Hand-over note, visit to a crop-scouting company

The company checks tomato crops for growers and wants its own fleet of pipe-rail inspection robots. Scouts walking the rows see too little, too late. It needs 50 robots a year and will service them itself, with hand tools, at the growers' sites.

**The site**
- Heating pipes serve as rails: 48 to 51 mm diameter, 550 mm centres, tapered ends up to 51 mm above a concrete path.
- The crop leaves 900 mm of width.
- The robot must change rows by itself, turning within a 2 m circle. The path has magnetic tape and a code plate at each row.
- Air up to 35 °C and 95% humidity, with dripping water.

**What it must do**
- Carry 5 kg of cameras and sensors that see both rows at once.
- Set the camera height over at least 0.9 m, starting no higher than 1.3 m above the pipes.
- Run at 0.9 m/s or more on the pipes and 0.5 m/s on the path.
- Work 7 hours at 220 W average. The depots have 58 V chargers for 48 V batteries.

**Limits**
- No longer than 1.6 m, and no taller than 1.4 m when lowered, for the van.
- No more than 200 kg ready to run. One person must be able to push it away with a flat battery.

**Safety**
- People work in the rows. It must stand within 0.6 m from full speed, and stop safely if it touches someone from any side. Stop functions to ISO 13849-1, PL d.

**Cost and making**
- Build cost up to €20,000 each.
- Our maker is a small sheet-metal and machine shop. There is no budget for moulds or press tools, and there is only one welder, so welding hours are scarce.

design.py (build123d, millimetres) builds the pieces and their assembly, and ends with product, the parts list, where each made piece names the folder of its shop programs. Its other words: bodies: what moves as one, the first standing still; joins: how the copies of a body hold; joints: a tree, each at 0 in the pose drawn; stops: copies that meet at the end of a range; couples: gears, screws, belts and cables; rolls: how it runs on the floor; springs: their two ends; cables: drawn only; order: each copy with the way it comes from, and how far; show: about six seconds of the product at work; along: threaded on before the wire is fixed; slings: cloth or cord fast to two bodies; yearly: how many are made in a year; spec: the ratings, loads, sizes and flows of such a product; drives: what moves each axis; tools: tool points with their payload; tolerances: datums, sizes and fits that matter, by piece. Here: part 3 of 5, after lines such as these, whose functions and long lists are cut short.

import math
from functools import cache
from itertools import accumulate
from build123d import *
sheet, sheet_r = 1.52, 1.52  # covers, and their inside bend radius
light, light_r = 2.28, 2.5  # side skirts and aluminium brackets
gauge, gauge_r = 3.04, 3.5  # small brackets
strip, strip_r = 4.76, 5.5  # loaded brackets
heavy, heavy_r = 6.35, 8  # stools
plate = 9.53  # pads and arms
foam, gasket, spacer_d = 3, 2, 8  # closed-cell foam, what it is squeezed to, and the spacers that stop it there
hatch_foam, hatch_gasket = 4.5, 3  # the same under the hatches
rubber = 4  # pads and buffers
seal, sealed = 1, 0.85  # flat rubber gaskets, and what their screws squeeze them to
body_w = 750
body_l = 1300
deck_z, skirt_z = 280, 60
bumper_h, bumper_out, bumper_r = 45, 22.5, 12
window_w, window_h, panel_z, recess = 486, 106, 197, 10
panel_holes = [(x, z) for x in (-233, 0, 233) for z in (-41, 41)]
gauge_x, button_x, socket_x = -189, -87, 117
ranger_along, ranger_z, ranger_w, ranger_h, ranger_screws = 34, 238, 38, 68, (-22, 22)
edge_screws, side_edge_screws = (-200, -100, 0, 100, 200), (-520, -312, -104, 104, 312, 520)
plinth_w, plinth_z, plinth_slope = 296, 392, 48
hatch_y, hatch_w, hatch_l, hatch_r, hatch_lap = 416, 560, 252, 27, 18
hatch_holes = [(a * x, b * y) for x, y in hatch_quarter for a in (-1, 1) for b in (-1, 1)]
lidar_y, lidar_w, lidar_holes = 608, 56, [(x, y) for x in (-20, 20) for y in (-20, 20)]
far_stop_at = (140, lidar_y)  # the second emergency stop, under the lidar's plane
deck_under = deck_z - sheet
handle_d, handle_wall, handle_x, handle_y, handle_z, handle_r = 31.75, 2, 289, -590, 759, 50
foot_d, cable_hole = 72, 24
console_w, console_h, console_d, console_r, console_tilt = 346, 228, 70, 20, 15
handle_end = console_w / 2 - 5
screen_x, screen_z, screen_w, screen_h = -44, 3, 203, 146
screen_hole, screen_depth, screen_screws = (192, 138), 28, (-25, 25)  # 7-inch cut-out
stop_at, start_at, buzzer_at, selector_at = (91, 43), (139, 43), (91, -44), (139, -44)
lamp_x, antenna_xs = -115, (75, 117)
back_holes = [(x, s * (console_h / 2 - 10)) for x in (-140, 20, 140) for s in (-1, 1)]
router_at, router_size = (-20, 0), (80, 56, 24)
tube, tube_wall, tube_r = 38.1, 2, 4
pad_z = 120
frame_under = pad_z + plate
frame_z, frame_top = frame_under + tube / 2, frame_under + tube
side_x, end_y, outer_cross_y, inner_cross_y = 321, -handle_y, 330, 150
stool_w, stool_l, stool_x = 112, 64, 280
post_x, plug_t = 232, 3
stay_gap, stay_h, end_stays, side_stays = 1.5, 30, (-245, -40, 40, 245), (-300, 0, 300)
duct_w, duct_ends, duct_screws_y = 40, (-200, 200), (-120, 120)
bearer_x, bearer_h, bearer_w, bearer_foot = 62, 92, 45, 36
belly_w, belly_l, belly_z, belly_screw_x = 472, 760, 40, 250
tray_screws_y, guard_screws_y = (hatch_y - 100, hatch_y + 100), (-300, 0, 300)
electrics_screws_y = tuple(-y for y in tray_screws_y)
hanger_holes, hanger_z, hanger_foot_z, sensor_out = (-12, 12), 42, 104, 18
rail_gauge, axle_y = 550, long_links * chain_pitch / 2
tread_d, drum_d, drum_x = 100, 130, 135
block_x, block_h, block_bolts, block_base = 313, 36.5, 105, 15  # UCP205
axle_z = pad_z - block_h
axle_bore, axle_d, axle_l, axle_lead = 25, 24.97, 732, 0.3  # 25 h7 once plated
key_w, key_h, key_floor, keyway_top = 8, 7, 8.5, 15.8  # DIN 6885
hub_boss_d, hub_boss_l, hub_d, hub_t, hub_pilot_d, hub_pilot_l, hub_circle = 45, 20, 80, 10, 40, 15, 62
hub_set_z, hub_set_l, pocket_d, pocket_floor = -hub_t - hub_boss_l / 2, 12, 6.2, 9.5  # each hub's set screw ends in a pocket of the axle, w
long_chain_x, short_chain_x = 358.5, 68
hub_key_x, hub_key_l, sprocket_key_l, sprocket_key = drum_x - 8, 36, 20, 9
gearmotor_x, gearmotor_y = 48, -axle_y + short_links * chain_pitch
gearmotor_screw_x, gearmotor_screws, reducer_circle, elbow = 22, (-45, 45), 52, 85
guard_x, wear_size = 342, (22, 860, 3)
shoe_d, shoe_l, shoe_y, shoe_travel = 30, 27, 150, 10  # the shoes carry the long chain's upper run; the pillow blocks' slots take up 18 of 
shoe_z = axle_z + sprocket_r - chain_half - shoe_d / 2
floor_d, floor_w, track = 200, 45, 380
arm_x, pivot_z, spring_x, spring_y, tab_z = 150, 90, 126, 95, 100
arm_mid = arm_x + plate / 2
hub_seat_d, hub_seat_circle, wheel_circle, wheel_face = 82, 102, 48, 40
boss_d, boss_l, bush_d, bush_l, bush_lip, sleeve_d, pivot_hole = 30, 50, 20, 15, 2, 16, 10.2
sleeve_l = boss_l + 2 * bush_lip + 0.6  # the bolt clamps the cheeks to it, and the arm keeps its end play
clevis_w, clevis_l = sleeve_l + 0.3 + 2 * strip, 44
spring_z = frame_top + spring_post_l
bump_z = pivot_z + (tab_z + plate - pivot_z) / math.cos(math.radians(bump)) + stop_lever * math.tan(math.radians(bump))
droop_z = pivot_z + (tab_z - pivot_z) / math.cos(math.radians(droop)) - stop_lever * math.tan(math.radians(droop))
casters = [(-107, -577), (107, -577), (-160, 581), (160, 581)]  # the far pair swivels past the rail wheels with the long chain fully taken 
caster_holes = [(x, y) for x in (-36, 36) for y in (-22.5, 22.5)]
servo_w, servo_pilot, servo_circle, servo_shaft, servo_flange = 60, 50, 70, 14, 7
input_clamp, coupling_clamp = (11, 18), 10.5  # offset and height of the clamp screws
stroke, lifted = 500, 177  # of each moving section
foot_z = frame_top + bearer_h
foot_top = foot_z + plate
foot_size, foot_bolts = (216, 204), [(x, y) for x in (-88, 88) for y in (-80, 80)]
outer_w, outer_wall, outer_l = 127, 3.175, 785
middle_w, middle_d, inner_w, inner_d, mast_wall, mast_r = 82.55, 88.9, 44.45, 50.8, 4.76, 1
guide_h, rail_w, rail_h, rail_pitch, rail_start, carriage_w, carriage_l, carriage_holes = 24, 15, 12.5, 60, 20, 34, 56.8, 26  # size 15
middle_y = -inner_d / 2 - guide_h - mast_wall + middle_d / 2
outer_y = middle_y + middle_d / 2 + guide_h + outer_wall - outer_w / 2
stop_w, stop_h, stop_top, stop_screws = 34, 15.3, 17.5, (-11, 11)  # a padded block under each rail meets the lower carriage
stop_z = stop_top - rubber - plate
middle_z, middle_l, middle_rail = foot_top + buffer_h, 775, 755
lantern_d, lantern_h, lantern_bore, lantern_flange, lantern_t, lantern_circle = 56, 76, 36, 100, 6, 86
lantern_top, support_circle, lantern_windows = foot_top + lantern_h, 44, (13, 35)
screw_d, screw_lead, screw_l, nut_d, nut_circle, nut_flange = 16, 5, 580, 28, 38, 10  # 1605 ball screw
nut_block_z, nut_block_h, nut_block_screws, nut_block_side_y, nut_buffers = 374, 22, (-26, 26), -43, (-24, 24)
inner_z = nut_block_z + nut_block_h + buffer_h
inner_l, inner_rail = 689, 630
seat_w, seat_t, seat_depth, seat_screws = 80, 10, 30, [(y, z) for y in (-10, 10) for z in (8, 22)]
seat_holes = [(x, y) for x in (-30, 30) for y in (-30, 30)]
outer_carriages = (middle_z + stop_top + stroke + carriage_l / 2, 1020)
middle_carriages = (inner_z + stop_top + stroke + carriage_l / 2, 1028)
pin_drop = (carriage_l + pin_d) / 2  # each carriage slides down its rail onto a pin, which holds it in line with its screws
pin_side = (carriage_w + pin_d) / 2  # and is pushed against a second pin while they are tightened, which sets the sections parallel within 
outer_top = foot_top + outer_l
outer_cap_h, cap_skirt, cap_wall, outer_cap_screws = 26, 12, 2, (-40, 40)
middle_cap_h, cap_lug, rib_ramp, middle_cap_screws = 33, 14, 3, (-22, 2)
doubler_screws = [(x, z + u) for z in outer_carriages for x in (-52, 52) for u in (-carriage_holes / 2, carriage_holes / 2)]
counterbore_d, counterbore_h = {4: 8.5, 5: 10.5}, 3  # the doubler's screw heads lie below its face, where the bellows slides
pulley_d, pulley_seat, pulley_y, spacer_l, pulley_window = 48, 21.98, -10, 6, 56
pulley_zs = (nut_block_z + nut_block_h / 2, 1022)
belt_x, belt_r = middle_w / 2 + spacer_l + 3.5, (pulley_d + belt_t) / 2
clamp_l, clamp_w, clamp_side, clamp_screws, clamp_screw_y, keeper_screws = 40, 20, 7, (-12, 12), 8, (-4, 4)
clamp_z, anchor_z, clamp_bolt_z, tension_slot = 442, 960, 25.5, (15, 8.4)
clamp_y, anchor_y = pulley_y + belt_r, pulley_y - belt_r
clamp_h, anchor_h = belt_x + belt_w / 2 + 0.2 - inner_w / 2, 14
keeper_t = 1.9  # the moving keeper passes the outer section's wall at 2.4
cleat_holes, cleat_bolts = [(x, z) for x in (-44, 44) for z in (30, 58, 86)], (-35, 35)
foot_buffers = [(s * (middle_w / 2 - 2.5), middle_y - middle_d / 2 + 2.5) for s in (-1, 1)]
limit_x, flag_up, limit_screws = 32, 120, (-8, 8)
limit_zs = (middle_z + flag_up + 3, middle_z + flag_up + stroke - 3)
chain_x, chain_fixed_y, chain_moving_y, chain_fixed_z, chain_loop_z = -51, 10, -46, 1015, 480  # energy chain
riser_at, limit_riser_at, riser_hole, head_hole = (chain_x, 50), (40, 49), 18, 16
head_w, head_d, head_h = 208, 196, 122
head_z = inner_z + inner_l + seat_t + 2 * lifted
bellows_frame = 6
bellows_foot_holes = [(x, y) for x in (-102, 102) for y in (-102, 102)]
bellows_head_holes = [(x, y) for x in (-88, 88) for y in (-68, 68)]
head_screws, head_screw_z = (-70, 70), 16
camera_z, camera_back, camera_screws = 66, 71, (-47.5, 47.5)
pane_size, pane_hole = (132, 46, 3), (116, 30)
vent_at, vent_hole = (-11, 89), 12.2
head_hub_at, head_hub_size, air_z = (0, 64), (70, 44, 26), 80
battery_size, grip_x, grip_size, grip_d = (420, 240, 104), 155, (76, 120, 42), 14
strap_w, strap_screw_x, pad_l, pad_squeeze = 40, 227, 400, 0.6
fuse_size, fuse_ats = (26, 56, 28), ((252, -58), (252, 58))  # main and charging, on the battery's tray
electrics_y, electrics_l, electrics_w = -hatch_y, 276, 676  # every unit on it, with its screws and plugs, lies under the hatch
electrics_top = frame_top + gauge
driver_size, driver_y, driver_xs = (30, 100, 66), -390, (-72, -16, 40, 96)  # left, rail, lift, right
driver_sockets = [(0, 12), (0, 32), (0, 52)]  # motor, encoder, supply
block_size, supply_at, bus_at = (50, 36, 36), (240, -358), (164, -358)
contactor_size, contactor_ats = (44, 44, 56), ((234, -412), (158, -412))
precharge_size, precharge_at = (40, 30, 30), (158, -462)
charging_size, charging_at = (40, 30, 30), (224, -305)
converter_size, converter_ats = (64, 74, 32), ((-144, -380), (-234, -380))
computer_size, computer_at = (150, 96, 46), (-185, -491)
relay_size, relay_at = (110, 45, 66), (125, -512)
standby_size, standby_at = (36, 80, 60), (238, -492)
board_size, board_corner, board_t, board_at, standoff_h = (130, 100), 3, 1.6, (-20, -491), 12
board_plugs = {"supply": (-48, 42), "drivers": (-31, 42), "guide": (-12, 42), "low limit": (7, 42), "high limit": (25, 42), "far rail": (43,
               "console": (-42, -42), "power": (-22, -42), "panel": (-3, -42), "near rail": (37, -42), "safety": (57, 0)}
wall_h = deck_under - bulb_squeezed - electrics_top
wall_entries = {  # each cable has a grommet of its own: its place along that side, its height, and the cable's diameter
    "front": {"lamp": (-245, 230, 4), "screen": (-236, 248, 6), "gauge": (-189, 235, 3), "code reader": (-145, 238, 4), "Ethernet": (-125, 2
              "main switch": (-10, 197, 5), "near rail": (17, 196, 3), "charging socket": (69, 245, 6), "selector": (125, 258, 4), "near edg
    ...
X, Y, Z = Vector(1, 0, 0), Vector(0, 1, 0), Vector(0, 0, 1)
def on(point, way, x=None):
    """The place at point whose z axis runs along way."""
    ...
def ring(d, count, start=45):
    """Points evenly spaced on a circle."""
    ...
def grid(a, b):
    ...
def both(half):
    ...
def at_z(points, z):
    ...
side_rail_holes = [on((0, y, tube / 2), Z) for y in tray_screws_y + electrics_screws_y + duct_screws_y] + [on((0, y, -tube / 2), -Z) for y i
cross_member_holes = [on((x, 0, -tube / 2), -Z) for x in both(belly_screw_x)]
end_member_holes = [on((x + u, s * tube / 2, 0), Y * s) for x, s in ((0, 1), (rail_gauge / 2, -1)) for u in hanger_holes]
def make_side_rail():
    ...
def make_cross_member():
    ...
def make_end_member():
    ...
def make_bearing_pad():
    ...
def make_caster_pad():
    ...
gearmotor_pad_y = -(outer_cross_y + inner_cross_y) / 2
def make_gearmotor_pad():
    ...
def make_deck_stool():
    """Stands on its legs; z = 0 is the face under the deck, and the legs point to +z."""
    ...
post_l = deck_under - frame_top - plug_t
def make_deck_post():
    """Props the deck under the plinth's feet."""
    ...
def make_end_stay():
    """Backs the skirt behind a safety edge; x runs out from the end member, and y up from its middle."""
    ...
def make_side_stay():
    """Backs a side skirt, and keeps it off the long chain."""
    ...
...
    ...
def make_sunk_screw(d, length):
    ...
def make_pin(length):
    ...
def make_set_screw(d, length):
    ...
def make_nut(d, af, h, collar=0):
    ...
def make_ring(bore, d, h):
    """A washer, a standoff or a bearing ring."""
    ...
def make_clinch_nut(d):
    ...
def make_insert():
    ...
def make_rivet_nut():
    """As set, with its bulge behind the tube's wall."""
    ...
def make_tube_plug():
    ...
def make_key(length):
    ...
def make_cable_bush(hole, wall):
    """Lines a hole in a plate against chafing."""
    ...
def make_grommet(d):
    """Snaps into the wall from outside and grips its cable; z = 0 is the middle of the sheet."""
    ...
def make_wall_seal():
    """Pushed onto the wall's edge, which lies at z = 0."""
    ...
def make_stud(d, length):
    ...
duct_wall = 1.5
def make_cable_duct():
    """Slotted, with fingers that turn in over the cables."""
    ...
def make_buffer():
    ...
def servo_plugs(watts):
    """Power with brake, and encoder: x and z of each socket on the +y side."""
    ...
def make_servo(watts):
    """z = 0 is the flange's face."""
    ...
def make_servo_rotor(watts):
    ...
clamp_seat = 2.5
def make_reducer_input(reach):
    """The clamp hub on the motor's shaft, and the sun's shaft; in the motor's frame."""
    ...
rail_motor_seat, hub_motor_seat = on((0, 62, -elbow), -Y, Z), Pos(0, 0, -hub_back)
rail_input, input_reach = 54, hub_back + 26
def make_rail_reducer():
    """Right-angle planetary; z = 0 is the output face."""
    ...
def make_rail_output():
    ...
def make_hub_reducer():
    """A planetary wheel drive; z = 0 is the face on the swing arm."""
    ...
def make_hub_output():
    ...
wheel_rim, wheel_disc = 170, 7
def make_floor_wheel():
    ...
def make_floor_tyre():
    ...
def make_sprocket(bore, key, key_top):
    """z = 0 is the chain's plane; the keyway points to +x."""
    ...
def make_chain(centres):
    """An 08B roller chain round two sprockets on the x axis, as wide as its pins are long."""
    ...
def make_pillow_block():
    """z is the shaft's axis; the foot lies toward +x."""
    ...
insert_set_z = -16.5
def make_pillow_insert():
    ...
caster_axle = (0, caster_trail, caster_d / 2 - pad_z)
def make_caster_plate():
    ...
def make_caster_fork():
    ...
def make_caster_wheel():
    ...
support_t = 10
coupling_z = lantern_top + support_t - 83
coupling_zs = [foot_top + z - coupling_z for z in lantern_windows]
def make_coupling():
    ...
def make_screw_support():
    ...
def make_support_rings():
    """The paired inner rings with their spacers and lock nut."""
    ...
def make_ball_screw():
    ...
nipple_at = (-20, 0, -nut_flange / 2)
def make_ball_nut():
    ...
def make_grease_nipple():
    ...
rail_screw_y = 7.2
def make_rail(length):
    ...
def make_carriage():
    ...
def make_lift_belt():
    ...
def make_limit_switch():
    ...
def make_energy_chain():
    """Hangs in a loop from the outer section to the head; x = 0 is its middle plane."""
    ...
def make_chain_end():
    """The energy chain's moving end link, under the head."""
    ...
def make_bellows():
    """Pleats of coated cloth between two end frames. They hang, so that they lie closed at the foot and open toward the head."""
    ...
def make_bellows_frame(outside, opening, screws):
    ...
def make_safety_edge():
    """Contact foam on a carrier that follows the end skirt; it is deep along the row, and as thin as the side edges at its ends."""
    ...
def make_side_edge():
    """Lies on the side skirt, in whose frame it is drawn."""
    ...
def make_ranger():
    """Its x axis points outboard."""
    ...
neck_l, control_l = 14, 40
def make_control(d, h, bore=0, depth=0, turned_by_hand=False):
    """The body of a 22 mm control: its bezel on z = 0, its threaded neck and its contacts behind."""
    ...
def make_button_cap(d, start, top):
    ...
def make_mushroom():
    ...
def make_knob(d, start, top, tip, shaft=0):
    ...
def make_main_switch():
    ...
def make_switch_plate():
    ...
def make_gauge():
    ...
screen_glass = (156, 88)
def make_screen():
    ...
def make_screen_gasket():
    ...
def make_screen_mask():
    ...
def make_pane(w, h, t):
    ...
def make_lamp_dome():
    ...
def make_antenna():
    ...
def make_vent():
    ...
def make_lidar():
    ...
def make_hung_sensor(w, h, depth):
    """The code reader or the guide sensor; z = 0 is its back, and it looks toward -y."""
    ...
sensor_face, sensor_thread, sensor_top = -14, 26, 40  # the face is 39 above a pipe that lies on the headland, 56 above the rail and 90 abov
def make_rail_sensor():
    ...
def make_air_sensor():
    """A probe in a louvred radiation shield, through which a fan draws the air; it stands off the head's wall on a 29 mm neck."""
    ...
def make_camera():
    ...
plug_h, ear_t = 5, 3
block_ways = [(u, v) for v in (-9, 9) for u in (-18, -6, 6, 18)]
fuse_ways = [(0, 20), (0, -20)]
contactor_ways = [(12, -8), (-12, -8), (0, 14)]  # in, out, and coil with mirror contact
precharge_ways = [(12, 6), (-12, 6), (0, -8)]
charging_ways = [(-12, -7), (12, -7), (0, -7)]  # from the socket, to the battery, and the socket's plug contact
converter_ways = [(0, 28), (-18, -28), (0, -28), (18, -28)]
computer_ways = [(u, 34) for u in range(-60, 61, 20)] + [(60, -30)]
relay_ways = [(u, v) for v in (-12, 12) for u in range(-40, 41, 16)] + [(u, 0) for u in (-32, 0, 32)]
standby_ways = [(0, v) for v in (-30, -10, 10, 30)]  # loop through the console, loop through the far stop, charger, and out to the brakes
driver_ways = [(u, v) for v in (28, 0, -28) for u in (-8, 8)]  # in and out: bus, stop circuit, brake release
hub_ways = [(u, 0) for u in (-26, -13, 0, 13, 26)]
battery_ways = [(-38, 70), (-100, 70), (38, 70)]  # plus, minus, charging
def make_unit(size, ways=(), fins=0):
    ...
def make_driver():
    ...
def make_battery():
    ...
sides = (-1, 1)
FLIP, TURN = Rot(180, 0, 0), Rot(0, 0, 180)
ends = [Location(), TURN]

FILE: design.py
def heads(places, points, way=Z):
    """Screws whose heads bear at points of each place and face along way."""
    return [place * on(p, way) for place in (places if isinstance(places, list) else [places]) for p in points]


WORLD = Location()

# Frame
side_rails = [end * Pos(side_x, 0, frame_z) for end in ends[::-1]]
cross_ys = (-outer_cross_y, -inner_cross_y, inner_cross_y, outer_cross_y)
cross_members = [Pos(0, y, frame_z) for y in cross_ys]
end_members = [end * Pos(0, -end_y, frame_z) for end in ends]
rivet_nuts = {"Side rail-1": [side_rails[0] * p for p in side_rail_holes[:-len(guard_screws_y)]], "Side rail-2": [side_rails[1] * p for p in side_rail_holes],
              **{f"Cross member-{k + 1}": [member * p for p in cross_member_holes] for k, member in enumerate(cross_members)},
              **{f"End member-{k + 1}": [member * p for p in end_member_holes] for k, member in enumerate(end_members)}}
frame_nuts = [p for places in rivet_nuts.values() for p in places]
deck_posts = [Pos(x, y, frame_top) for y in both(inner_cross_y) for x in both(post_x)]
tube_plugs = [rail * on((0, s * (end_y + tube / 2), 0), Y * s, X) for rail in side_rails for s in sides] + [post * Pos(0, 0, post_l) for post in deck_posts]
end_stay_places = [member * on((x + strip / 2, -tube / 2, 0), -X, -Y) for member in end_members for x in end_stays]
side_stay_places = [end * on((side_x + tube / 2, y + strip / 2, frame_z), -Y, X) for end in ends[::-1] for y in side_stays]
ducts = [Pos(x, 0, frame_top) for x in both(side_x)]
duct_screws = heads(ducts, [(0, y, duct_wall) for y in duct_screws_y])
corners = [(s, y) for y in both(axle_y) for s in sides]
bearing_pads = [Pos(s * block_x, y, pad_z) for s, y in corners]
caster_seats = [Pos(x, y, pad_z) for x, y in casters]
deck_stools = [on((s * stool_x, y, deck_under), -Z, X * s) for y in (handle_y, -handle_y) for s in sides]
stool_bushes = heads(deck_stools[:2], [(handle_x - stool_x, 0, heavy)])
mast_bearers = [end * Pos(bearer_x, 0, frame_top) for end in ends[::-1]]
clevises = [Pos(s * arm_mid, -inner_cross_y, frame_under) * FLIP for s in sides]
spring_posts = [Pos(s * spring_x, inner_cross_y, frame_top) for s in sides]
spring_tops = [Pos(s * spring_x, spring_y, spring_z) for s in sides]

# Rail drive
axles = [Pos(0, y, axle_z) for y in both(axle_y)]
hub_keys = [Pos(s * hub_key_x, y, axle_z + key_floor) for s, y in corners]
hubs = [on((s * drum_x, y, axle_z), X * s, Z) for s, y in corners]
roller_screws = heads(hubs, at_z(ring(hub_circle, 4), -hub_t), -Z)
set_l = 8
hub_sets = heads(hubs, [(-pocket_floor - hub_set_l, 0, hub_set_z)], -X)
pillow_blocks = [on((s * block_x, y, axle_z), X * s, Z) for s, y in corners]
insert_sets = heads(pillow_blocks, [(-axle_d / 2 - set_l, 0, insert_set_z)], -X)
pillow_washers = heads(pillow_blocks, [(block_h - block_base, y, 0) for y in both(block_bolts / 2)], -X)
sprockets = [on((long_chain_x, y, axle_z), -X, Z) for y in both(axle_y)] + [on((short_chain_x, -axle_y, axle_z), X, Z)]
sprocket_keys = [place * on((key_floor, 0, sprocket_key), X, Z) for place in sprockets]
motor_sprocket = on((short_chain_x, gearmotor_y, axle_z), X, Z)
sprocket_sets = heads(sprockets, [(key_floor + key_h + set_l, 0, 12)], X) + heads(motor_sprocket, [(9 + set_l, 0, 12)], X)
rail_reducer = on((gearmotor_x, gearmotor_y, axle_z), X, -Z)
rail_servo = rail_reducer * rail_motor_seat
reducer_screws = heads(rail_reducer, at_z(ring(reducer_circle, 4), strip))
gearmotor_washers = [on((gearmotor_screw_x, gearmotor_y + y, frame_under - strip), -Z) for y in gearmotor_screws]
shoes = [on((guard_x + sheet, y, shoe_z), X) for y in both(shoe_y)]
shoe_screws = heads(shoes, [(0, 0, -sheet)], -Z)
under_screws = [on((x, y, frame_under - sheet), -Z) for x, y in [(side_x, y) for y in guard_screws_y] + [(x, y) for x in both(belly_screw_x) for y in cross_ys]]

# Floor drive and casters
swing_arms = [on((s * arm_mid - plate / 2, -inner_cross_y, pivot_z), X, Y) for s in sides]
pivots = [on((s * arm_mid, -inner_cross_y, pivot_z), X * s, Y) for s in sides]
bushes = [pivot * on((0, 0, s * boss_l / 2), Z * s) for pivot in pivots for s in sides]
pivot_washers = heads(pivots, [(0, 0, -clevis_w / 2)], -Z)
spring_tabs = [on((s * spring_x, spring_y, tab_z), Z, X * s) for s in sides]
droop_buffers = [Pos(s * spring_x, spring_y, droop_z - rubber) for s in sides]
bump_buffers = [Pos(s * spring_x, spring_y, bump_z) for s in sides]
wheel_drives = [on((s * (arm_x + plate), 0, floor_d / 2), X * s, Z * s) for s in sides]
floor_servos = [place * hub_motor_seat for place in wheel_drives]
hub_drive_screws = heads(wheel_drives, at_z(ring(hub_seat_circle, 6, 0), -plate), -Z)
wheel_screws = heads(wheel_drives, at_z(ring(wheel_circle, 6, 0), wheel_face + wheel_disc))
caster_screws = heads(caster_seats, at_z(caster_holes, -4), -Z)
caster_forks = [seat * TURN for seat in caster_seats]
caster_wheels = [fork * on(caster_axle, X) for fork in caster_forks]

# Sensors under the chassis
hangers = [end * on((0, tube / 2 - end_y + gauge, frame_z), -Y, X) for end in ends]
hung_sensors = [place * Pos(0, hanger_z - frame_z, gauge) for place in hangers]
hung_screws = heads(hung_sensors, [(x, 0, -gauge) for x in hanger_holes], -Z)
rail_brackets = [end * Pos(rail_gauge / 2, -tube / 2 - end_y, frame_z) for end in ends]
hanger_screws = [member * seat * Pos(0, 0, gauge) for member in end_members for seat in end_member_holes]
rail_sensors = [place * Pos(0, -sensor_out, hanger_foot_z - frame_z) for place in rail_brackets]
rail_sensor_nuts = [place * turn for place in rail_sensors for turn in (Pos(0, 0, gauge), FLIP)]

lift_servo = Pos(0, 0, foot_z) * TURN
servo_screws = heads(floor_servos + [lift_servo, rail_servo], at_z(ring(servo_circle, 4), -servo_flange), -Z)
input_screws = heads(floor_servos + [rail_servo], [(input_clamp[0], clamp_seat, input_clamp[1])], Y)
coupling = Pos(0, 0, coupling_z) * Rot(0, 0, -90)
coupling_screws = heads(coupling, [(coupling_clamp, clamp_seat, z) for z in coupling_zs], Y)
lantern_screws = heads(WORLD, at_z(ring(lantern_circle, 4, 0), foot_top + lantern_t))
support_screws = heads(WORLD, at_z(ring(support_circle, 4), lantern_top + support_t - 4.5))
nut_block = Pos(0, 0, nut_block_z + lifted)
nut_screws = heads(nut_block, at_z(ring(nut_circle, 4), -nut_flange), -Z)
outer = Pos(0, outer_y, foot_top)
middle = Pos(0, middle_y, middle_z + lifted)
inner = Pos(0, 0, inner_z + 2 * lifted)
block_screws = heads(nut_block, [(x, nut_block_back + mast_wall, nut_block_h / 2) for x in nut_block_screws], Y) + heads(nut_block, [(middle_w / 2, nut_block_side_y, nut_block_h / 2)], X)
middle_track, inner_track = middle * Pos(0, middle_d / 2, rail_start), inner * TURN * Pos(0, inner_d / 2, rail_start)
middle_rail_screws = heads(middle_track, [(0, rail_screw_y, z) for z in rail_holes(middle_rail)], Y)
inner_rail_screws = heads(inner_track, [(0, rail_screw_y, z) for z in rail_holes(inner_rail)], Y)
carriages = [Pos(0, middle_y + middle_d / 2, z) for z in outer_carriages] + [TURN * Pos(0, inner_d / 2, z + lifted) for z in middle_carriages]
outer_carriage_screws = heads(carriages[:2], [(x, guide_h + outer_wall + heavy - counterbore_h, z) for x, z in grid(carriage_holes, carriage_holes)], Y)
middle_carriage_screws = heads(carriages[2:], [(x, guide_h + mast_wall, z) for x, z in grid(carriage_holes, carriage_holes)], Y)
outer_pins = heads(carriages[:2], [(0, guide_h + outer_wall + heavy, -pin_drop)], -Y)
middle_pins = heads(carriages[2:], [(0, guide_h + mast_wall, -pin_drop)], -Y)
side_pins = [pin for pair, wall in ((carriages[:2], outer_wall), (carriages[2:], mast_wall)) for pin in heads(pair, [(pin_side, guide_h + wall, 0)], -Y)]
outer_cap, middle_cap = Pos(0, 0, outer_top), Pos(0, 0, middle_z + lifted + middle_l)
outer_cap_bolts = heads(outer_cap, [(x, outer_back + heavy, -cap_skirt / 2) for x in outer_cap_screws], Y)
middle_cap_bolts = heads(middle_cap, [(-middle_w / 2, y, -cap_lug / 2) for y in middle_cap_screws], -X)
doubler = on((0, outer_back, 0), Y, -X)
doubler_bolts, doubler_nuts = heads(doubler, at_z(doubler_screws, heavy - counterbore_h)), heads(doubler, at_z(doubler_screws, -outer_wall), -Z)
buffers = [Pos(x, y, foot_top) for x, y in foot_buffers] + [nut_block * Pos(x, 4, nut_block_h) for x in nut_buffers]
stop_blocks = [rail * Pos(0, 0, stop_z - rail_start) for rail in (middle_track, inner_track)]
stop_bolts = heads(stop_blocks, [(x, stop_h, plate / 2) for x in stop_screws], Y)
pulleys = [on((belt_x, pulley_y, z + lifted), X) for z in pulley_zs]
belt_grips = [on((inner_w / 2, clamp_y, clamp_z + 2 * lifted), X, -Z), on((outer_inside - gauge - anchor_h, anchor_y, anchor_z), X, Z)]
clamp_bolts = heads(belt_grips[0], [(x, -clamp_screw_y, clamp_bolt_z) for x in clamp_screws])
keepers = [grip * Pos(0, 0, h) for grip, h in zip(belt_grips, (clamp_h, anchor_h))]
keeper_bolts = heads(keepers[0], at_z(keeper_holes, keeper_t)) + heads(keepers[1], at_z(keeper_holes, gauge))
anchor_bolts = heads(keepers[1], [(x, -clamp_screw_y, gauge + outer_wall) for x in clamp_screws])
outer_wall_screws = heads(WORLD, [(-outer_w / 2, chain_fixed_y + 10, chain_fixed_z - u) for u in (6, 20)], -X)
limit_switches = [Pos(limit_x, outer_y + outer_inside, z) for z in limit_zs]
switch_screws = heads(limit_switches, [(0, outer_wall, z) for z in limit_screws], Y)
cleats = [outer * end * Pos(0, outer_w / 2, 0) for end in ends[::-1]]
cleat_wall_screws = heads(cleats, [(x, strip, z) for x, z in cleat_holes], Y)
cleat_nuts = heads(cleats, [(x, -outer_wall, z) for x, z in cleat_holes], -Y)
cleat_washers = heads(WORLD, at_z(cleat_screws, foot_top + strip))
mast_bolts = heads(WORLD, at_z(foot_bolts, foot_top))
mast_nuts = heads(WORLD, at_z(foot_bolts, foot_z - strip), -Z)
plug_screws = heads(inner, [(-inner_w / 2, y, inner_l - z) for y, z in seat_screws], -X)

# Head
head = Pos(0, 0, head_z)
head_bolts = heads(head, at_z(seat_holes, light))
camera_brackets = [head * end * Pos(camera_back, 0, light) for end in ends[::-1]]
bellows_head_screws = heads(head, at_z(bellows_head_holes, 2 * light))
cameras = [head * on((s * camera_back, 0, camera_z), X * s, Y) for s in sides]
camera_bolts = heads(cameras, [(x, 0, -light) for x in camera_screws], -Z)
panes = [head * on((s * (head_w / 2 - sheet), 0, camera_z), X * -s, Y) for s in sides]
head_unit_screws = heads(head, at_z(ears(head_hub_at, head_hub_size), light + ear_t))
shell_screws = [head * on((s * head_w / 2, y, head_screw_z), X * s) for s in sides for y in head_screws]
head_nuts = heads(head_unit_screws, [(0, 0, -ear_t - light)], -Z) + [head * on((s * (head_base_w / 2 - light), y, head_screw_z), X * -s) for s in sides for y in head_screws]
vents = [head * on((vent_at[0], -head_d / 2, vent_at[1]), -Y), wall_vent * Pos(0, 0, sheet / 2)]
air_sensor = head * on((0, head_d / 2, air_z), Y, -X)

# Body shell
skirts = [end * Pos(0, -body_l / 2, skirt_z) for end in ends]
side_skirts = [on((s * body_w / 2, 0, skirt_z), X * -s, Y * -s) for s in sides]
edge_bolts = heads(skirts, [(x, sheet, bumper_h / 2) for x in edge_screws], Y) + heads(side_skirts, at_z(side_edge_holes, light))
skirt_bushes = heads(skirts, [(edge_cable_x, sheet, edge_cable_z)], Y) + heads(side_skirts, [(*side_edge_cable, light)])
far_stop = Pos(*far_stop_at, deck_z)
rangers = [skirt * seat for skirt in skirts for seat in ranger_seats]
ranger_bolts = heads(rangers, [(0, y, -sheet) for y in ranger_screws], -Z)
lidar_screws = heads(Pos(0, lidar_y, deck_under), at_z(lidar_holes, 0), -Z)
deck_nuts = heads(WORLD, at_z(plinth_screws, deck_under), -Z)
kerbs = [Pos(0, y, deck_z) for y in both(hatch_y)]
hatch_spacers, hatch_bolts = (heads(kerbs, at_z(hatch_holes, z)) for z in (strip, strip + hatch_gasket + gauge))
plinth_bolts = heads(WORLD, at_z(plinth_screws, deck_z + gasket + sheet))
bellows_foot_screws = heads(WORLD, at_z(bellows_foot_holes, plinth_z - sheet), -Z)
stool_bolts = [Pos(x, y, deck_z + (sealed + strip if y < 0 else 0)) for x, y in stool_screws]
panel = on((0, recess - body_l / 2, panel_z), -Y, X)
panel_back = -2 * sheet - gasket
panel_nuts = heads(panel, at_z(panel_holes, panel_back), -Z)
panel_screws = heads(panel, at_z(panel_holes, 0))
gasket_spacers = heads(panel, at_z(panel_holes, -sheet - gasket)) + heads(WORLD, at_z(plinth_screws, deck_z))

# Handle and console; in the console's frame y is up and z comes out of its face
handles = [on((s * handle_x, handle_y, handle_base), Z, X * -s) for s in sides]
handle_seats = [on((s * handle_x, handle_y, deck_z), Z, X * s) for s in sides]
handle_bushes = [on((s * handle_end, handle_y, handle_z), X * -s) for s in sides]
console = Pos(0, handle_y, handle_z) * Rot(90 - console_tilt, 0, 0)
console_front, console_rear = console * Pos(0, 0, console_d / 2), console * Pos(0, 0, -console_d / 2)
screen = console_front * Pos(screen_x, screen_z, gasket)
screen_clamps = [screen * on((0, s * screen_clamp_y, -screen_depth), -Z, X * -s) for s in sides]
screen_bolts = heads(screen_clamps, [(x, 0, sheet) for x in screen_screws])
stop, start, buzzer, selector = (console_front * Pos(*at) for at in (stop_at, start_at, buzzer_at, selector_at))
lamp = console * on((lamp_x, console_h / 2, 0), Y)
antennas = heads(console, [(x, console_h / 2, 0) for x in antenna_xs], Y)
power_button, charge_socket = panel * Pos(button_x, 0), panel * Pos(socket_x, 0)
ring_nuts = heads([stop, start, buzzer, selector, lamp, power_button, charge_socket, air_sensor, far_stop], [(0, 0, -sheet)], -Z)
router_studs = heads(console_rear, at_z(ears(router_at, router_size), 0))
router_nuts = heads(console_rear, at_z(ears(router_at, router_size), sheet + ear_t))
back_screws = heads(console_rear, at_z(back_holes, 0), -Z)

# Battery and electrics
battery = Pos(0, hatch_y, frame_top + sheet)
tray_screws = [Pos(x, y, frame_top + sheet) for x in both(side_x) for y in tray_screws_y]
strap_nuts = heads(battery, [(x, 0, -sheet) for x in both(strap_screw_x)], -Z)
strap_screws = heads(battery, [(x, 0, sheet) for x in both(strap_screw_x)])
fuses = [battery * Pos(*at) for at in fuse_ats]
fuse_bolts, fuse_nuts = heads(battery, at_z(fuse_holes, ear_t)), heads(battery, at_z(fuse_holes, -sheet), -Z)
plate_screws = [Pos(x, y, electrics_top) for x in both(side_x) for y in electrics_screws_y]

drivers = [Pos(x, driver_y, electrics_top) for x in driver_xs]
unit_bolts = heads(WORLD, at_z(driver_screws + unit_screws, electrics_top + ear_t))
unit_nuts = heads(WORLD, at_z(driver_screws + unit_screws, frame_top), -Z)
board_z = frame_top + standoff_h
grommets = {d: [entry[name] for named in wall_entries.values() for name, (*_, size) in named.items() if size == d] for d in (3, 4, 5, 6)}


if __name__ == "__main__":
    side_rail, cross_member, end_member, bearing_pad, caster_pad = make_side_rail(), make_cross_member(), make_end_member(), make_bearing_pad(), make_caster_pad()
    deck_stool, wheel_hub, rail_wheel, pivot_bush = make_deck_stool(), make_wheel_hub(), make_rail_wheel(), make_pivot_bush()
    assembly = Compound(children=[
        *[p * side_rail for p in side_rails],  # Side rail
        *[p * cross_member for p in cross_members],  # Cross member
        *[p * end_member for p in end_members],  # End member
        *[p * make_rivet_nut() for p in frame_nuts],  # Rivet nut
        *[p * make_tube_plug() for p in tube_plugs],  # Tube plug
        *[p * bearing_pad for p in bearing_pads],  # Bearing pad
        *[p * caster_pad for p in caster_seats],  # Caster pad
        Pos(gearmotor_screw_x, gearmotor_pad_y, frame_under) * make_gearmotor_pad(),  # Gearmotor pad-1
        *[p * deck_stool for p in deck_stools],  # Deck stool
        *[p * make_cable_bush(cable_hole, heavy + sheet) for p in stool_bushes],  # Stool cable bush
        *[p * make_deck_post() for p in deck_posts],  # Deck post
        *[p * make_end_stay() for p in end_stay_places],  # End stay
        *[p * make_side_stay() for p in side_stay_places],  # Side stay
        *[p * make_cable_duct() for p in ducts],  # Cable duct
        *[p * make_button_screw(5, 12) for p in duct_screws],  # Duct screw
        *[p * make_mast_bearer() for p in mast_bearers],  # Mast bearer
        *[p * make_pivot_clevis() for p in clevises],  # Pivot clevis
        *[p * make_spring_post() for p in spring_posts],  # Spring post
        *[p * make_spring_bracket() for p in spring_tops],  # Spring bracket

        *[p * make_axle() for p in axles],  # Axle
        *[p * make_key(hub_key_l) for p in hub_keys],  # Hub key
        *[p * wheel_hub for p in hubs],  # Wheel hub
        *[p * rail_wheel for p in hubs],  # Rail wheel
        *[p * make_cap_screw(6, 25) for p in roller_screws],  # Rail wheel screw
        *[p * make_set_screw(6, hub_set_l) for p in hub_sets],  # Hub set screw
        *[p * make_pillow_block() for p in pillow_blocks],  # Pillow block
        *[p * make_pillow_insert() for p in pillow_blocks],  # Pillow block bearing
        *[p * make_set_screw(6, set_l) for p in insert_sets],  # Bearing set screw
        *[p * make_ring(10.5, 20, 2) for p in pillow_washers],  # Pillow block washer
        *[p * Pos(0, 0, 2) * make_cap_screw(10, 30) for p in pillow_washers],  # Pillow block bolt
        *[p * make_key(sprocket_key_l) for p in sprocket_keys],  # Sprocket key
        *[p * make_sprocket(axle_bore, key_w, keyway_top) for p in sprockets],  # Axle sprocket
        motor_sprocket * make_sprocket(servo_shaft, 5, 9.3),  # Motor sprocket-1
        *[p * make_set_screw(6, set_l) for p in sprocket_sets],  # Sprocket set screw
        on((long_chain_x, -axle_y, axle_z), X, Y) * make_chain(2 * axle_y),  # Long chain-1
        on((short_chain_x, -axle_y, axle_z), X, Y) * make_chain(gearmotor_y + axle_y),  # Short chain-1
        Pos(gearmotor_x, gearmotor_y, axle_z) * make_gearmotor_bracket(),  # Gearmotor bracket-1
        *[p * make_ring(8.4, 16, 1.6) for p in gearmotor_washers],  # Gearmotor washer
        *[p * Pos(0, 0, 1.6) * make_cap_screw(8, 16) for p in gearmotor_washers],  # Gearmotor bolt
        rail_reducer * make_rail_reducer(),  # Rail reducer-1
        rail_reducer * make_rail_output(),  # Rail reducer output-1
        rail_servo * make_reducer_input(rail_input),  # Rail reducer input-1
        *[p * make_cap_screw(5, 12) for p in reducer_screws],  # Rail reducer screw
        rail_servo * make_servo(400),  # Rail servo-1
        rail_servo * make_servo_rotor(400),  # Rail servo rotor-1
        Pos(guard_x, 0, belly_z) * make_chain_guard(),  # Chain guard-1
        Pos(long_chain_x, 0, belly_z + sheet) * make_pane(*wear_size),  # Wear strip-1
        *[p * make_tension_shoe() for p in shoes],  # Tension shoe
        *[p * make_cap_screw(8, 20) for p in shoe_screws],  # Shoe screw
        Pos(0, 0, belly_z) * make_belly_pan(),  # Belly pan-1
        *[p * make_button_screw(5, 12) for p in under_screws],  # Underside screw

        *[p * make_swing_arm() for p in swing_arms],  # Swing arm
        *[p * Pos(0, 0, -boss_l / 2) * make_pivot_boss() for p in pivots],  # Pivot boss
        *[p * make_spring_tab() for p in spring_tabs],  # Spring tab
        *[p * pivot_bush for p in bushes],  # Pivot bush
        *[p * Pos(0, 0, -sleeve_l / 2) * make_pivot_sleeve() for p in pivots],  # Pivot sleeve
        *[p * Pos(0, 0, clevis_w / 2) * make_cap_screw(10, 80) for p in pivots],  # Pivot bolt
        *[p * make_ring(10.5, 20, 2) for p in pivot_washers],  # Pivot washer
        *[p * Pos(0, 0, 2) * make_nut(10, 16, 8.4, 3) for p in pivot_washers],  # Pivot nut
        *[p * make_spring_rod() for p in spring_tops],  # Spring rod
        *[p * Pos(0, 0, plate) * make_nut(10, 16, 8.4, 3) for p in spring_tops],  # Rod nut
        *[p * Pos(0, 0, plate) * make_wheel_spring() for p in spring_tabs],  # Wheel spring
        *[p * make_droop_buffer() for p in bump_buffers],  # Bump buffer
        *[p * make_droop_buffer() for p in droop_buffers],  # Droop buffer
        *[p * FLIP * make_ring(10.5, 30, 2.5) for p in droop_buffers],  # Droop washer
        *[p * FLIP * Pos(0, 0, 2.5) * make_nut(10, 16, 8.4, 3) for p in droop_buffers],  # Droop nut
        *[p * make_hub_reducer() for p in wheel_drives],  # Wheel reducer
        *[p * make_hub_output() for p in wheel_drives],  # Wheel reducer output
        *[p * make_reducer_input(input_reach) for p in floor_servos],  # Wheel reducer input
        *[p * make_cap_screw(6, 20) for p in hub_drive_screws],  # Wheel reducer screw
        *[p * make_servo(200) for p in floor_servos],  # Wheel servo
        *[p * make_servo_rotor(200) for p in floor_servos],  # Wheel servo rotor
        *[p * make_cap_screw(5, 16) for p in servo_screws],  # Servo screw
        *[p * make_cap_screw(4, 10) for p in input_screws],  # Input clamp screw
        *[p * make_floor_wheel() for p in wheel_drives],  # Floor wheel
        *[p * make_floor_tyre() for p in wheel_drives],  # Floor tyre
        *[p * make_cap_screw(6, 16) for p in wheel_screws],  # Floor wheel screw
        *[p * make_caster_plate() for p in caster_seats],  # Caster plate
        *[p * make_caster_fork() for p in caster_forks],  # Caster fork
        *[p * make_caster_wheel() for p in caster_wheels],  # Caster wheel
        *[p * make_cap_screw(8, 12) for p in caster_screws],  # Caster screw

        *[p * make_sensor_hanger() for p in hangers],  # Sensor hanger
        hung_sensors[0] * make_hung_sensor(42, 42, 42),  # Code reader-1
        hung_sensors[1] * make_hung_sensor(170, 24, 24),  # Guide sensor-1
        *[p * make_button_screw(4, 10) for p in hung_screws],  # Sensor screw
        *[p * make_rail_sensor_bracket() for p in rail_brackets],  # Rail sensor bracket
        *[p * make_button_screw(5, 12) for p in hanger_screws],  # Hanger screw
        *[p * make_rail_sensor() for p in rail_sensors],  # Rail sensor
        *[p * make_nut(12, 17, 4) for p in rail_sensor_nuts],  # Rail sensor nut

        Pos(0, 0, foot_z) * make_mast_foot(),  # Mast foot-1
        *[Pos(*at, foot_z) * FLIP * make_cable_bush(riser_hole, plate) for at in (riser_at, limit_riser_at)],  # Mast cable bush
        *[p * make_cap_screw(10, 30) for p in mast_bolts],  # Mast bolt
        *[p * make_nut(10, 16, 8.4, 3) for p in mast_nuts],  # Mast nut
        lift_servo * make_servo(200),  # Lift servo-1
        lift_servo * make_servo_rotor(200),  # Lift servo rotor-1
        coupling * make_coupling(),  # Coupling-1
        *[p * make_cap_screw(3, 10) for p in coupling_screws],  # Coupling screw
        Pos(0, 0, foot_top) * make_screw_lantern(),  # Screw lantern-1
        *[p * make_button_screw(5, 16) for p in lantern_screws],  # Lantern screw
        Pos(0, 0, lantern_top) * make_screw_support(),  # Screw bearing housing-1
        Pos(0, 0, lantern_top) * make_support_rings(),  # Screw bearing rings-1
        *[p * make_cap_screw(4, 12) for p in support_screws],  # Screw bearing bolt
        Pos(0, 0, lantern_top + support_t) * make_ball_screw(),  # Ball screw-1
        nut_block * make_ball_nut(),  # Ball nut-1
        nut_block * on(nipple_at, -X) * make_grease_nipple(),  # Grease nipple-1
        nut_block * make_nut_block(),  # Nut block-1
        *[p * make_button_screw(5, 20) for p in nut_screws],  # Ball nut screw
        outer * make_outer_section(),  # Outer section-1
        doubler * make_mast_doubler(),  # Mast doubler-1
        *[p * make_clinch_nut(5) for p in doubler_nuts],  # Doubler nut
        *[p * make_button_screw(5, 10) for p in doubler_bolts],  # Doubler screw
        middle * make_middle_section(),  # Middle section-1
        inner * make_inner_section(),  # Inner section-1
        *[p * make_button_screw(5, 12) for p in block_screws],  # Nut block screw
        middle_track * make_rail(middle_rail),  # Middle guide rail-1
        inner_track * make_rail(inner_rail),  # Inner guide rail-1
        *[p * make_cap_screw(4, 12) for p in middle_rail_screws],  # Middle rail screw
        *[p * make_cap_screw(4, 12) for p in inner_rail_screws],  # Inner rail screw
        *[p * make_carriage() for p in carriages],  # Guide carriage
        *[p * make_pin(12) for p in outer_pins],  # Outer carriage pin
        *[p * make_pin(8) for p in middle_pins],  # Middle carriage pin
        *[p * make_pin(8) for p in side_pins],  # Carriage side pin
        *[p * make_button_screw(4, 12) for p in outer_carriage_screws],  # Outer carriage screw
        *[p * make_button_screw(4, 10) for p in middle_carriage_screws],  # Middle carriage screw
        *[p * make_buffer() for p in buffers],  # End buffer
        *[p * make_stop_block() for p in stop_blocks],  # Stop block
        *[p * Pos(0, 0, plate) * make_stop_pad() for p in stop_blocks],  # Stop pad
        *[p * make_cap_screw(4, 20) for p in stop_bolts],  # Stop screw
        *[p * make_belt_pulley() for p in pulleys],  # Belt pulley
        *[p * Pos(0, 0, -3.5) * make_ring(12.5, 22, 7) for p in pulleys],  # Pulley bearing outer
        *[p * Pos(0, 0, -3.5) * make_ring(8, 12.5, 7) for p in pulleys],  # Pulley bearing inner
        *[p * Pos(0, 0, -3.5 - spacer_l) * make_pulley_spacer() for p in pulleys],  # Pulley spacer
        *[p * Pos(0, 0, 3.5) * make_button_screw(8, 30) for p in pulleys],  # Pulley screw
        pulleys[1] * Pos(0, 0, -3.5 - spacer_l - mast_wall) * FLIP * make_nut(8, 13, 6.8, 2.4),  # Pulley nut-1
        on(pulleys[0].position, X, Z) * make_lift_belt(),  # Lift belt-1
        belt_grips[0] * make_belt_clamp(),  # Belt clamp-1
        belt_grips[1] * make_belt_anchor(),  # Belt anchor-1
        *[p * make_cap_screw(4, 30) for p in clamp_bolts],  # Belt clamp screw
        keepers[0] * make_belt_keeper(),  # Belt keeper-1
        keepers[1] * make_anchor_keeper(),  # Anchor keeper-1
        *[p * make_sunk_screw(3, 8) for p in keeper_bolts],  # Keeper screw
        *[p * make_button_screw(4, 16) for p in anchor_bolts],  # Belt anchor screw
        *[p * make_button_screw(4, 10) for p in outer_wall_screws],  # Outer wall screw
        *[p * make_limit_switch() for p in limit_switches],  # Limit switch
        *[p * make_button_screw(3, 8) for p in switch_screws],  # Limit switch screw
        middle * on((limit_x, middle_d / 2, flag_up), Y) * make_cap_screw(5, 6),  # Limit flag-1
        *[p * make_mast_cleat() for p in cleats],  # Mast cleat
        *[p * make_clinch_nut(5) for p in cleat_nuts],  # Cleat nut
        *[p * make_button_screw(5, 12) for p in cleat_wall_screws],  # Cleat screw
        *[p * make_ring(8.4, 16, 1.6) for p in cleat_washers],  # Cleat washer
        *[p * Pos(0, 0, 1.6) * make_cap_screw(8, 16) for p in cleat_washers],  # Cleat bolt
        Pos(chain_x, 0, 0) * make_energy_chain(),  # Energy chain-1
        Pos(chain_x, 0, head_z) * make_chain_end(),  # Energy chain end-1
        outer_cap * make_outer_cap(),  # Outer cap-1
        *[p * make_sunk_screw(3, 10) for p in outer_cap_bolts],  # Outer cap screw
        middle_cap * make_middle_cap(),  # Middle cap-1
        *[p * Pos(0, 0, -mast_wall) * make_insert() for p in middle_cap_bolts],  # Cap insert
        *[p * make_button_screw(3, 10) for p in middle_cap_bolts],  # Middle cap screw
        head * FLIP * make_head_seat(),  # Head seat-1
        *[p * make_button_screw(5, 12) for p in plug_screws],  # Head seat screw

        Pos(0, 0, plinth_z) * make_bellows(),  # Bellows-1
        Pos(0, 0, plinth_z) * make_bellows_frame((236, 236), (160, 168), bellows_foot_holes),  # Bellows foot frame-1
        Pos(0, 0, head_z - bellows_frame) * make_bellows_frame((200, 164), (132, 148), bellows_head_holes),  # Bellows head frame-1
        *[p * make_button_screw(4, 6) for p in bellows_foot_screws],  # Bellows foot screw
        *[p * make_button_screw(4, 10) for p in bellows_head_screws],  # Bellows head screw
        head * make_head_base(),  # Head base-1
        head * Pos(chain_x, chain_moving_y, light) * make_cable_bush(head_hole, light),  # Head cable bush-1
        *[p * make_button_screw(6, 12) for p in head_bolts],  # Head bolt
        head * Pos(*chain_head_screw, light) * make_button_screw(4, 10),  # Energy chain screw-1
        *[p * make_camera_bracket() for p in camera_brackets],  # Camera bracket
        *[p * make_camera() for p in cameras],  # Camera
        *[p * make_button_screw(4, 6) for p in camera_bolts],  # Camera screw
        head * Pos(*head_hub_at, light) * make_unit(head_hub_size, hub_ways),  # Camera hub-1
        air_sensor * make_air_sensor(),  # Air sensor-1
        *[p * make_button_screw(4, 8) for p in head_unit_screws],  # Head unit screw
        *[p * make_clinch_nut(4) for p in head_nuts],  # Head nut
        head * Pos(0, 0, head_h) * Rot(0, 180, 0) * make_head_shell(),  # Head shell-1
        *[p * make_pane(*pane_size) for p in panes],  # Camera window
        *[p * make_vent() for p in vents],  # Vent plug
        *[p * Pos(0, 0, -sheet) * FLIP * make_nut(12, 17, 4) for p in vents],  # Vent nut
        *[p * make_button_screw(4, 8) for p in shell_screws],  # Head shell screw

        Pos(0, 0, deck_under) * make_deck(),  # Deck-1
        Pos(0, 0, deck_z) * make_deck_upstand(),  # Deck upstand-1
        *[p * make_hatch_kerb() for p in kerbs],  # Hatch kerb
        skirts[0] * make_console_skirt(),  # Console skirt-1
        skirts[1] * make_far_skirt(),  # Far skirt-1
        *[p * make_side_skirt() for p in side_skirts],  # Side skirt
        panel * Pos(0, 0, panel_back) * make_panel_recess(),  # Panel recess-1
        *[p * make_clinch_nut(4) for p in deck_nuts],  # Deck nut
        *[p * make_clinch_nut(4) for p in panel_nuts],  # Panel nut
        *[p * make_button_screw(6, 16) for p in stool_bolts],  # Deck bolt
        *[p * make_safety_edge() for p in skirts],  # Safety edge
        *[p * make_button_screw(4, 8) for p in edge_bolts],  # Safety edge screw
        *[p * make_cable_bush(edge_hole, sheet) for p in skirt_bushes],  # Skirt cable bush
        *[p * make_side_edge() for p in side_skirts],  # Side safety edge
        *[p * make_ranger() for p in rangers],  # Ultrasonic ranger
        *[p * make_button_screw(3, 6) for p in ranger_bolts],  # Ranger screw
        Pos(0, lidar_y, deck_z) * make_lidar_gasket(),  # Lidar gasket-1
        Pos(0, lidar_y, deck_z + sealed) * make_lidar(),  # Lidar-1
        *[p * make_button_screw(3, 6) for p in lidar_screws],  # Lidar screw
        *[p * Pos(0, 0, strip) * make_hatch_gasket() for p in kerbs],  # Hatch gasket
        *[p * make_ring(4.3, spacer_d, hatch_gasket) for p in hatch_spacers],  # Hatch spacer
        *[p * Pos(0, 0, strip + hatch_gasket) * make_hatch() for p in kerbs],  # Hatch
        *[p * make_button_screw(4, 10) for p in hatch_bolts],  # Hatch screw
        *[p * make_ring(4.3, spacer_d, gasket) for p in gasket_spacers],  # Gasket spacer
        Pos(0, 0, deck_z) * make_plinth_gasket(),  # Plinth gasket-1
        Pos(0, 0, deck_z + gasket) * make_plinth(),  # Plinth-1
        *[p * make_button_screw(4, 8) for p in plinth_bolts],  # Plinth screw
        panel * Pos(0, 0, -sheet - gasket) * make_panel_gasket(),  # Panel gasket-1
        panel * Pos(0, 0, -sheet) * make_service_panel(),  # Service panel-1
        *[p * make_button_screw(4, 8) for p in panel_screws],  # Panel screw
        panel * Pos(gauge_x, 0) * make_gauge(),  # Battery gauge-1
        power_button * make_control(26, 3, 18, 2),  # Power button-1
        power_button * make_button_cap(18, 1, 4),  # Power button cap-1
        panel * make_main_switch(),  # Main switch-1
        panel * make_switch_plate(),  # Main switch plate-1
        panel * make_knob(24, 5, 13, 24, 6),  # Main switch knob-1
        panel * on((0, -11, 9), -Y) * make_set_screw(3, 8),  # Knob set screw-1
        charge_socket * make_control(30, 8, 16, 1),  # Charging socket-1

        *[p * make_handle() for p in handles],  # Handle
        *[p * Pos(0, 0, sealed) * make_handle_foot() for p in handle_seats],  # Handle foot
        *[p * make_foot_gasket() for p in handle_seats],  # Foot gasket
        *[p * make_cable_bush(handle_bore, 8) for p in handle_bushes],  # Handle cable bush
        console_front * Pos(0, 0, -sheet) * make_console_face(),  # Console face-1
        console * make_console_wall(),  # Console wall-1
        console_rear * Pos(0, 0, sheet + gasket) * make_console_rim(),  # Console rim-1
        console_rear * Pos(0, 0, sheet + gasket - foam) * make_console_gasket(),  # Console gasket-1
        console_rear * make_console_back(),  # Console back-1
        *[p * make_button_screw(4, 8) for p in back_screws],  # Console back screw
        screen * make_screen(),  # Touchscreen-1
        screen * make_screen_gasket(),  # Touchscreen gasket-1
        screen * make_screen_mask(),  # Touchscreen frame-1
        screen * Pos(0, 0, 4) * make_pane(*screen_glass, 0.6),  # Touchscreen glass-1
        *[p * make_screen_clamp() for p in screen_clamps],  # Screen clamp
        *[p * make_button_screw(4, 8) for p in screen_bolts],  # Screen clamp screw
        *[p * make_control(29, 14, 18, 8, True) for p in (stop, far_stop)],  # Emergency stop
        *[p * make_mushroom() for p in (stop, far_stop)],  # Emergency stop mushroom
        start * make_control(29, 12, 22, 6),  # Start button-1
        start * make_button_cap(22, 6, 12.5),  # Start button cap-1
        buzzer * make_control(29, 4, 8, 2),  # Buzzer-1
        selector * make_control(29, 11, 22, 5, True),  # Mode selector-1
        selector * make_knob(22, 6, 16, 19),  # Mode selector knob-1
        lamp * make_control(45, 40),  # Signal lamp-1
        lamp * make_lamp_dome(),  # Signal lamp dome-1
        *[p * make_nut(22, 27, 5) for p in ring_nuts],  # Ring nut
        *[p * make_antenna() for p in antennas],  # Antenna
        *[p * Pos(0, 0, -sheet) * FLIP * make_nut(8, 13, 4) for p in antennas],  # Antenna nut
        console_rear * Pos(*router_at, sheet) * make_unit(router_size),  # Router-1
        *[p * make_stud(4, 12) for p in router_studs],  # Router stud
        *[p * make_nut(4, 7, 3.2, 1.8) for p in router_nuts],  # Router nut

        Pos(0, hatch_y, frame_top) * make_battery_tray(),  # Battery tray-1
        *[p * make_button_screw(5, 12) for p in tray_screws],  # Tray screw
        *[p * make_clinch_nut(5) for p in strap_nuts],  # Strap nut
        battery * make_battery(),  # Battery-1

        battery * Pos(0, 0, battery_size[2] - pad_squeeze) * make_battery_pad(),  # Battery pad-1
        battery * make_battery_strap(),  # Battery strap-1
        *[p * make_button_screw(5, 12) for p in strap_screws],  # Strap screw
        fuses[0] * make_unit(fuse_size, fuse_ways),  # Fuse-1
        fuses[1] * make_unit(fuse_size, fuse_ways),  # Charging fuse-1
        *[p * make_button_screw(4, 8) for p in fuse_bolts],  # Fuse screw
        *[p * make_clinch_nut(4) for p in fuse_nuts],  # Fuse nut
        Pos(0, electrics_y, frame_top) * make_electrical_plate(),  # Electrical plate-1
        wall_seat * make_electrics_wall(),  # Electrics wall-1
        wall_seat * Pos(0, 0, wall_h) * make_wall_seal(),  # Wall seal-1
        *[p * make_grommet(3) for p in grommets[3]],  # Grommet 3 mm
        *[p * make_grommet(4) for p in grommets[4]],  # Grommet 4 mm
        *[p * make_grommet(5) for p in grommets[5]],  # Grommet 5 mm
        *[p * make_grommet(6) for p in grommets[6]],  # Grommet 6 mm
        *[p * make_button_screw(5, 12) for p in plate_screws],  # Plate screw
        *[p * make_driver() for p in drivers],  # Servo driver
        *[Pos(*at, electrics_top) * make_unit(block_size, block_ways) for at in (supply_at, bus_at)],  # Terminal block
        *[Pos(*at, electrics_top) * make_unit(contactor_size, contactor_ways) for at in contactor_ats],  # Contactor
        Pos(*precharge_at, electrics_top) * make_unit(precharge_size, precharge_ways),  # Precharge relay-1
        Pos(*charging_at, electrics_top) * make_unit(charging_size, charging_ways),  # Charging relay-1
        Pos(*standby_at, electrics_top) * make_unit(standby_size, standby_ways),  # Standby pack-1
        Pos(*converter_ats[0], electrics_top) * make_unit(converter_size, converter_ways, 7),  # Converter 24 V-1
        Pos(*converter_ats[1], electrics_top) * make_unit(converter_size, converter_ways, 7),  # Converter 12 V-1
        Pos(*computer_at, electrics_top) * make_unit(computer_size, computer_ways, 19),  # Computer-1
        Pos(*relay_at, electrics_top) * make_unit(relay_size, relay_ways),  # Safety relay-1
        *[p * make_button_screw(4, 8) for p in unit_bolts],  # Unit screw
        *[p * make_clinch_nut(4) for p in unit_nuts],  # Unit nut
        *[Pos(x, y, frame_top) * make_ring(3, 4.2, standoff_h) for x, y in standoffs],  # Standoff
        Pos(*board_at, board_z) * make_controller_board(),  # Controller board-1
        *[Pos(x, y, board_z + board_t) * make_button_screw(3, 6) for x, y in standoffs],  # Board screw
    ])


# ---- Cables. A socket is a place whose z axis points along its cable ----
RED, SHEATH, SIGNAL, MOTOR = "#b02820 rubber", "black rubber", "#808488 rubber", "#d86a1c rubber"


def run(start, end, axes, *stops):
    """The corners from one socket to another, a leg along each axis named. A leg ends at the next stop, and the last along its axis in line with the end."""
    corners, stops = [start.position], iter(stops)
    for k, axis in enumerate(axes):
        point, i = list(corners[-1]), "xyz".index(axis)
        point[i] = next(stops) if axis in axes[k + 1:] else list(end.position)[i]
        corners.append(Vector(point))
    return corners


def via(start, first, name, second, end):
    """Two runs, each given by its axes and stops, that meet in the grommet named."""
    return run(start, entry[name], *first)[:-1] + run(entry[name], end, *second)[1:]


def cable(d, finish, *way, radius=lambda corner: None):
    """A cable round corners, bent at four diameters unless radius gives another. A body's name says what carries the corners after it."""
    body, corners = "chassis", []
    for item in way:
        if isinstance(item, str):
            body = item
        else:
            corners.append((body, item.position if isinstance(item, Location) else Vector(item)))
    legs = [(b - a).normalized() for (_, a), (_, b) in zip(corners, corners[1:])]
    through = [(*corners[0], legs[0])]
    for (body, p), before, after in zip(corners[1:], legs, legs[1:]):
        back = (radius(p) or 4 * d) * math.tan(math.radians(before.get_angle(after)) / 2)
        through += [(body, p - before * back, before), (body, p + after * back, after)]
    through.append((*corners[-1], legs[-1]))
    kept = [t for t, last in zip(through, [None] + through) if not last or (t[1] - last[1]).length > 0.5]
    return {"d": d, "finish": finish, "through": [[body, [round(v, 2) for v in p], [round(v, 3) for v in u]] for body, p, u in kept]}


def tops(at, size, ways, z=electrics_top):
    return [Pos(at[0] + u, at[1] + v, z + size[2] + plug_h) for u, v in ways]


def pair(place, gap):
    return [place * Pos(x, 0) for x in both(gap / 2)]


def motor_sockets(place, watts, forward=True):
    """Power with brake, and encoder; they lead toward the flange or away from the case."""
    return [place * (Pos(x, servo_w / 2 + 6, z + 9) if forward else on((x, servo_w / 2 + 12, z), Y)) for x, z in servo_plugs(watts)]


cell = heads(battery, [(battery_size[0] / 2 + 12, y, z) for y, z in battery_ways], X)
fuse, charging_fuse = (heads(place, at_z(fuse_ways, fuse_size[2] + plug_h)) for place in fuses)
supply, bus = tops(supply_at, block_size, block_ways), tops(bus_at, block_size, block_ways)
contactor, precharge = [tops(at, contactor_size, contactor_ways) for at in contactor_ats], tops(precharge_at, precharge_size, precharge_ways)
charging = tops(charging_at, charging_size, charging_ways)
volts_24, volts_12 = (tops(at, converter_size, converter_ways) for at in converter_ats)
computer, relay, standby = tops(computer_at, computer_size, computer_ways), tops(relay_at, relay_size, relay_ways), tops(standby_at, standby_size, standby_ways)
driver_top = [tops((x, driver_y), driver_size, driver_ways) for x in driver_xs]
driver = [heads(place, [(u, driver_size[1] / 2 + 8, z) for u, z in driver_sockets], Y) for place in drivers]
motor = [motor_sockets(floor_servos[0], 200), motor_sockets(rail_servo, 400, False), motor_sockets(lift_servo, 200, False), motor_sockets(floor_servos[1], 200)]
board = {name: Pos(board_at[0] + x, board_at[1] + y, board_z + board_t) for name, (x, y) in board_plugs.items()}
switch = heads(panel, [(x, 0, -48) for x in both(10)], -Z)
gauge_back, button_back, socket_back = heads(panel, [(x, 0, -control_l) for x in (gauge_x, button_x, socket_x)], -Z)
ranger_backs = [[place * Pos(0, s * y, -8) for y in both(3.5)] for place, s in zip(rangers, 2 * sides)]
ranger = [[on((back * Pos(0, 0, -6)).position, Y if back.position.Y < 0 else -Y) for back in backs] for backs in ranger_backs]
safety_edge = [pair(skirt * on((edge_cable_x, 0, edge_cable_z), Y, X), 3.4) for skirt in skirts]  # to the relay, and on to a side edge
side_edge, far_stop_back = heads(side_skirts, [(*side_edge_cable, 0)]), pair(far_stop * Pos(0, 0, -control_l) * FLIP, 8)
lidar, code_reader, guide = on((0, lidar_y, deck_z + sealed), -Z), hung_sensors[0] * on((0, 30, 21), Y), hung_sensors[1] * on((34, 12, 12), Y)
rail_sensor = heads(rail_sensors, [(0, 0, sensor_top)])
lanes = [[[duct * on((u, y, z), Y * s) for s, y in zip(sides, duct_ends)] for z in (12, 28) for u in (-11, 0, 11)] for duct in ducts]  # each duct, each cable in it, each end
handle_mouth = [[on((x + u, handle_y + v, deck_under - heavy), -Z) for u, v in grid(8, 8)] for x in both(handle_x)]
riser, limit_riser = pair(on((*riser_at, foot_z), -Z, X), 5.5), pair(on((*limit_riser_at, foot_z), -Z, X), 9)
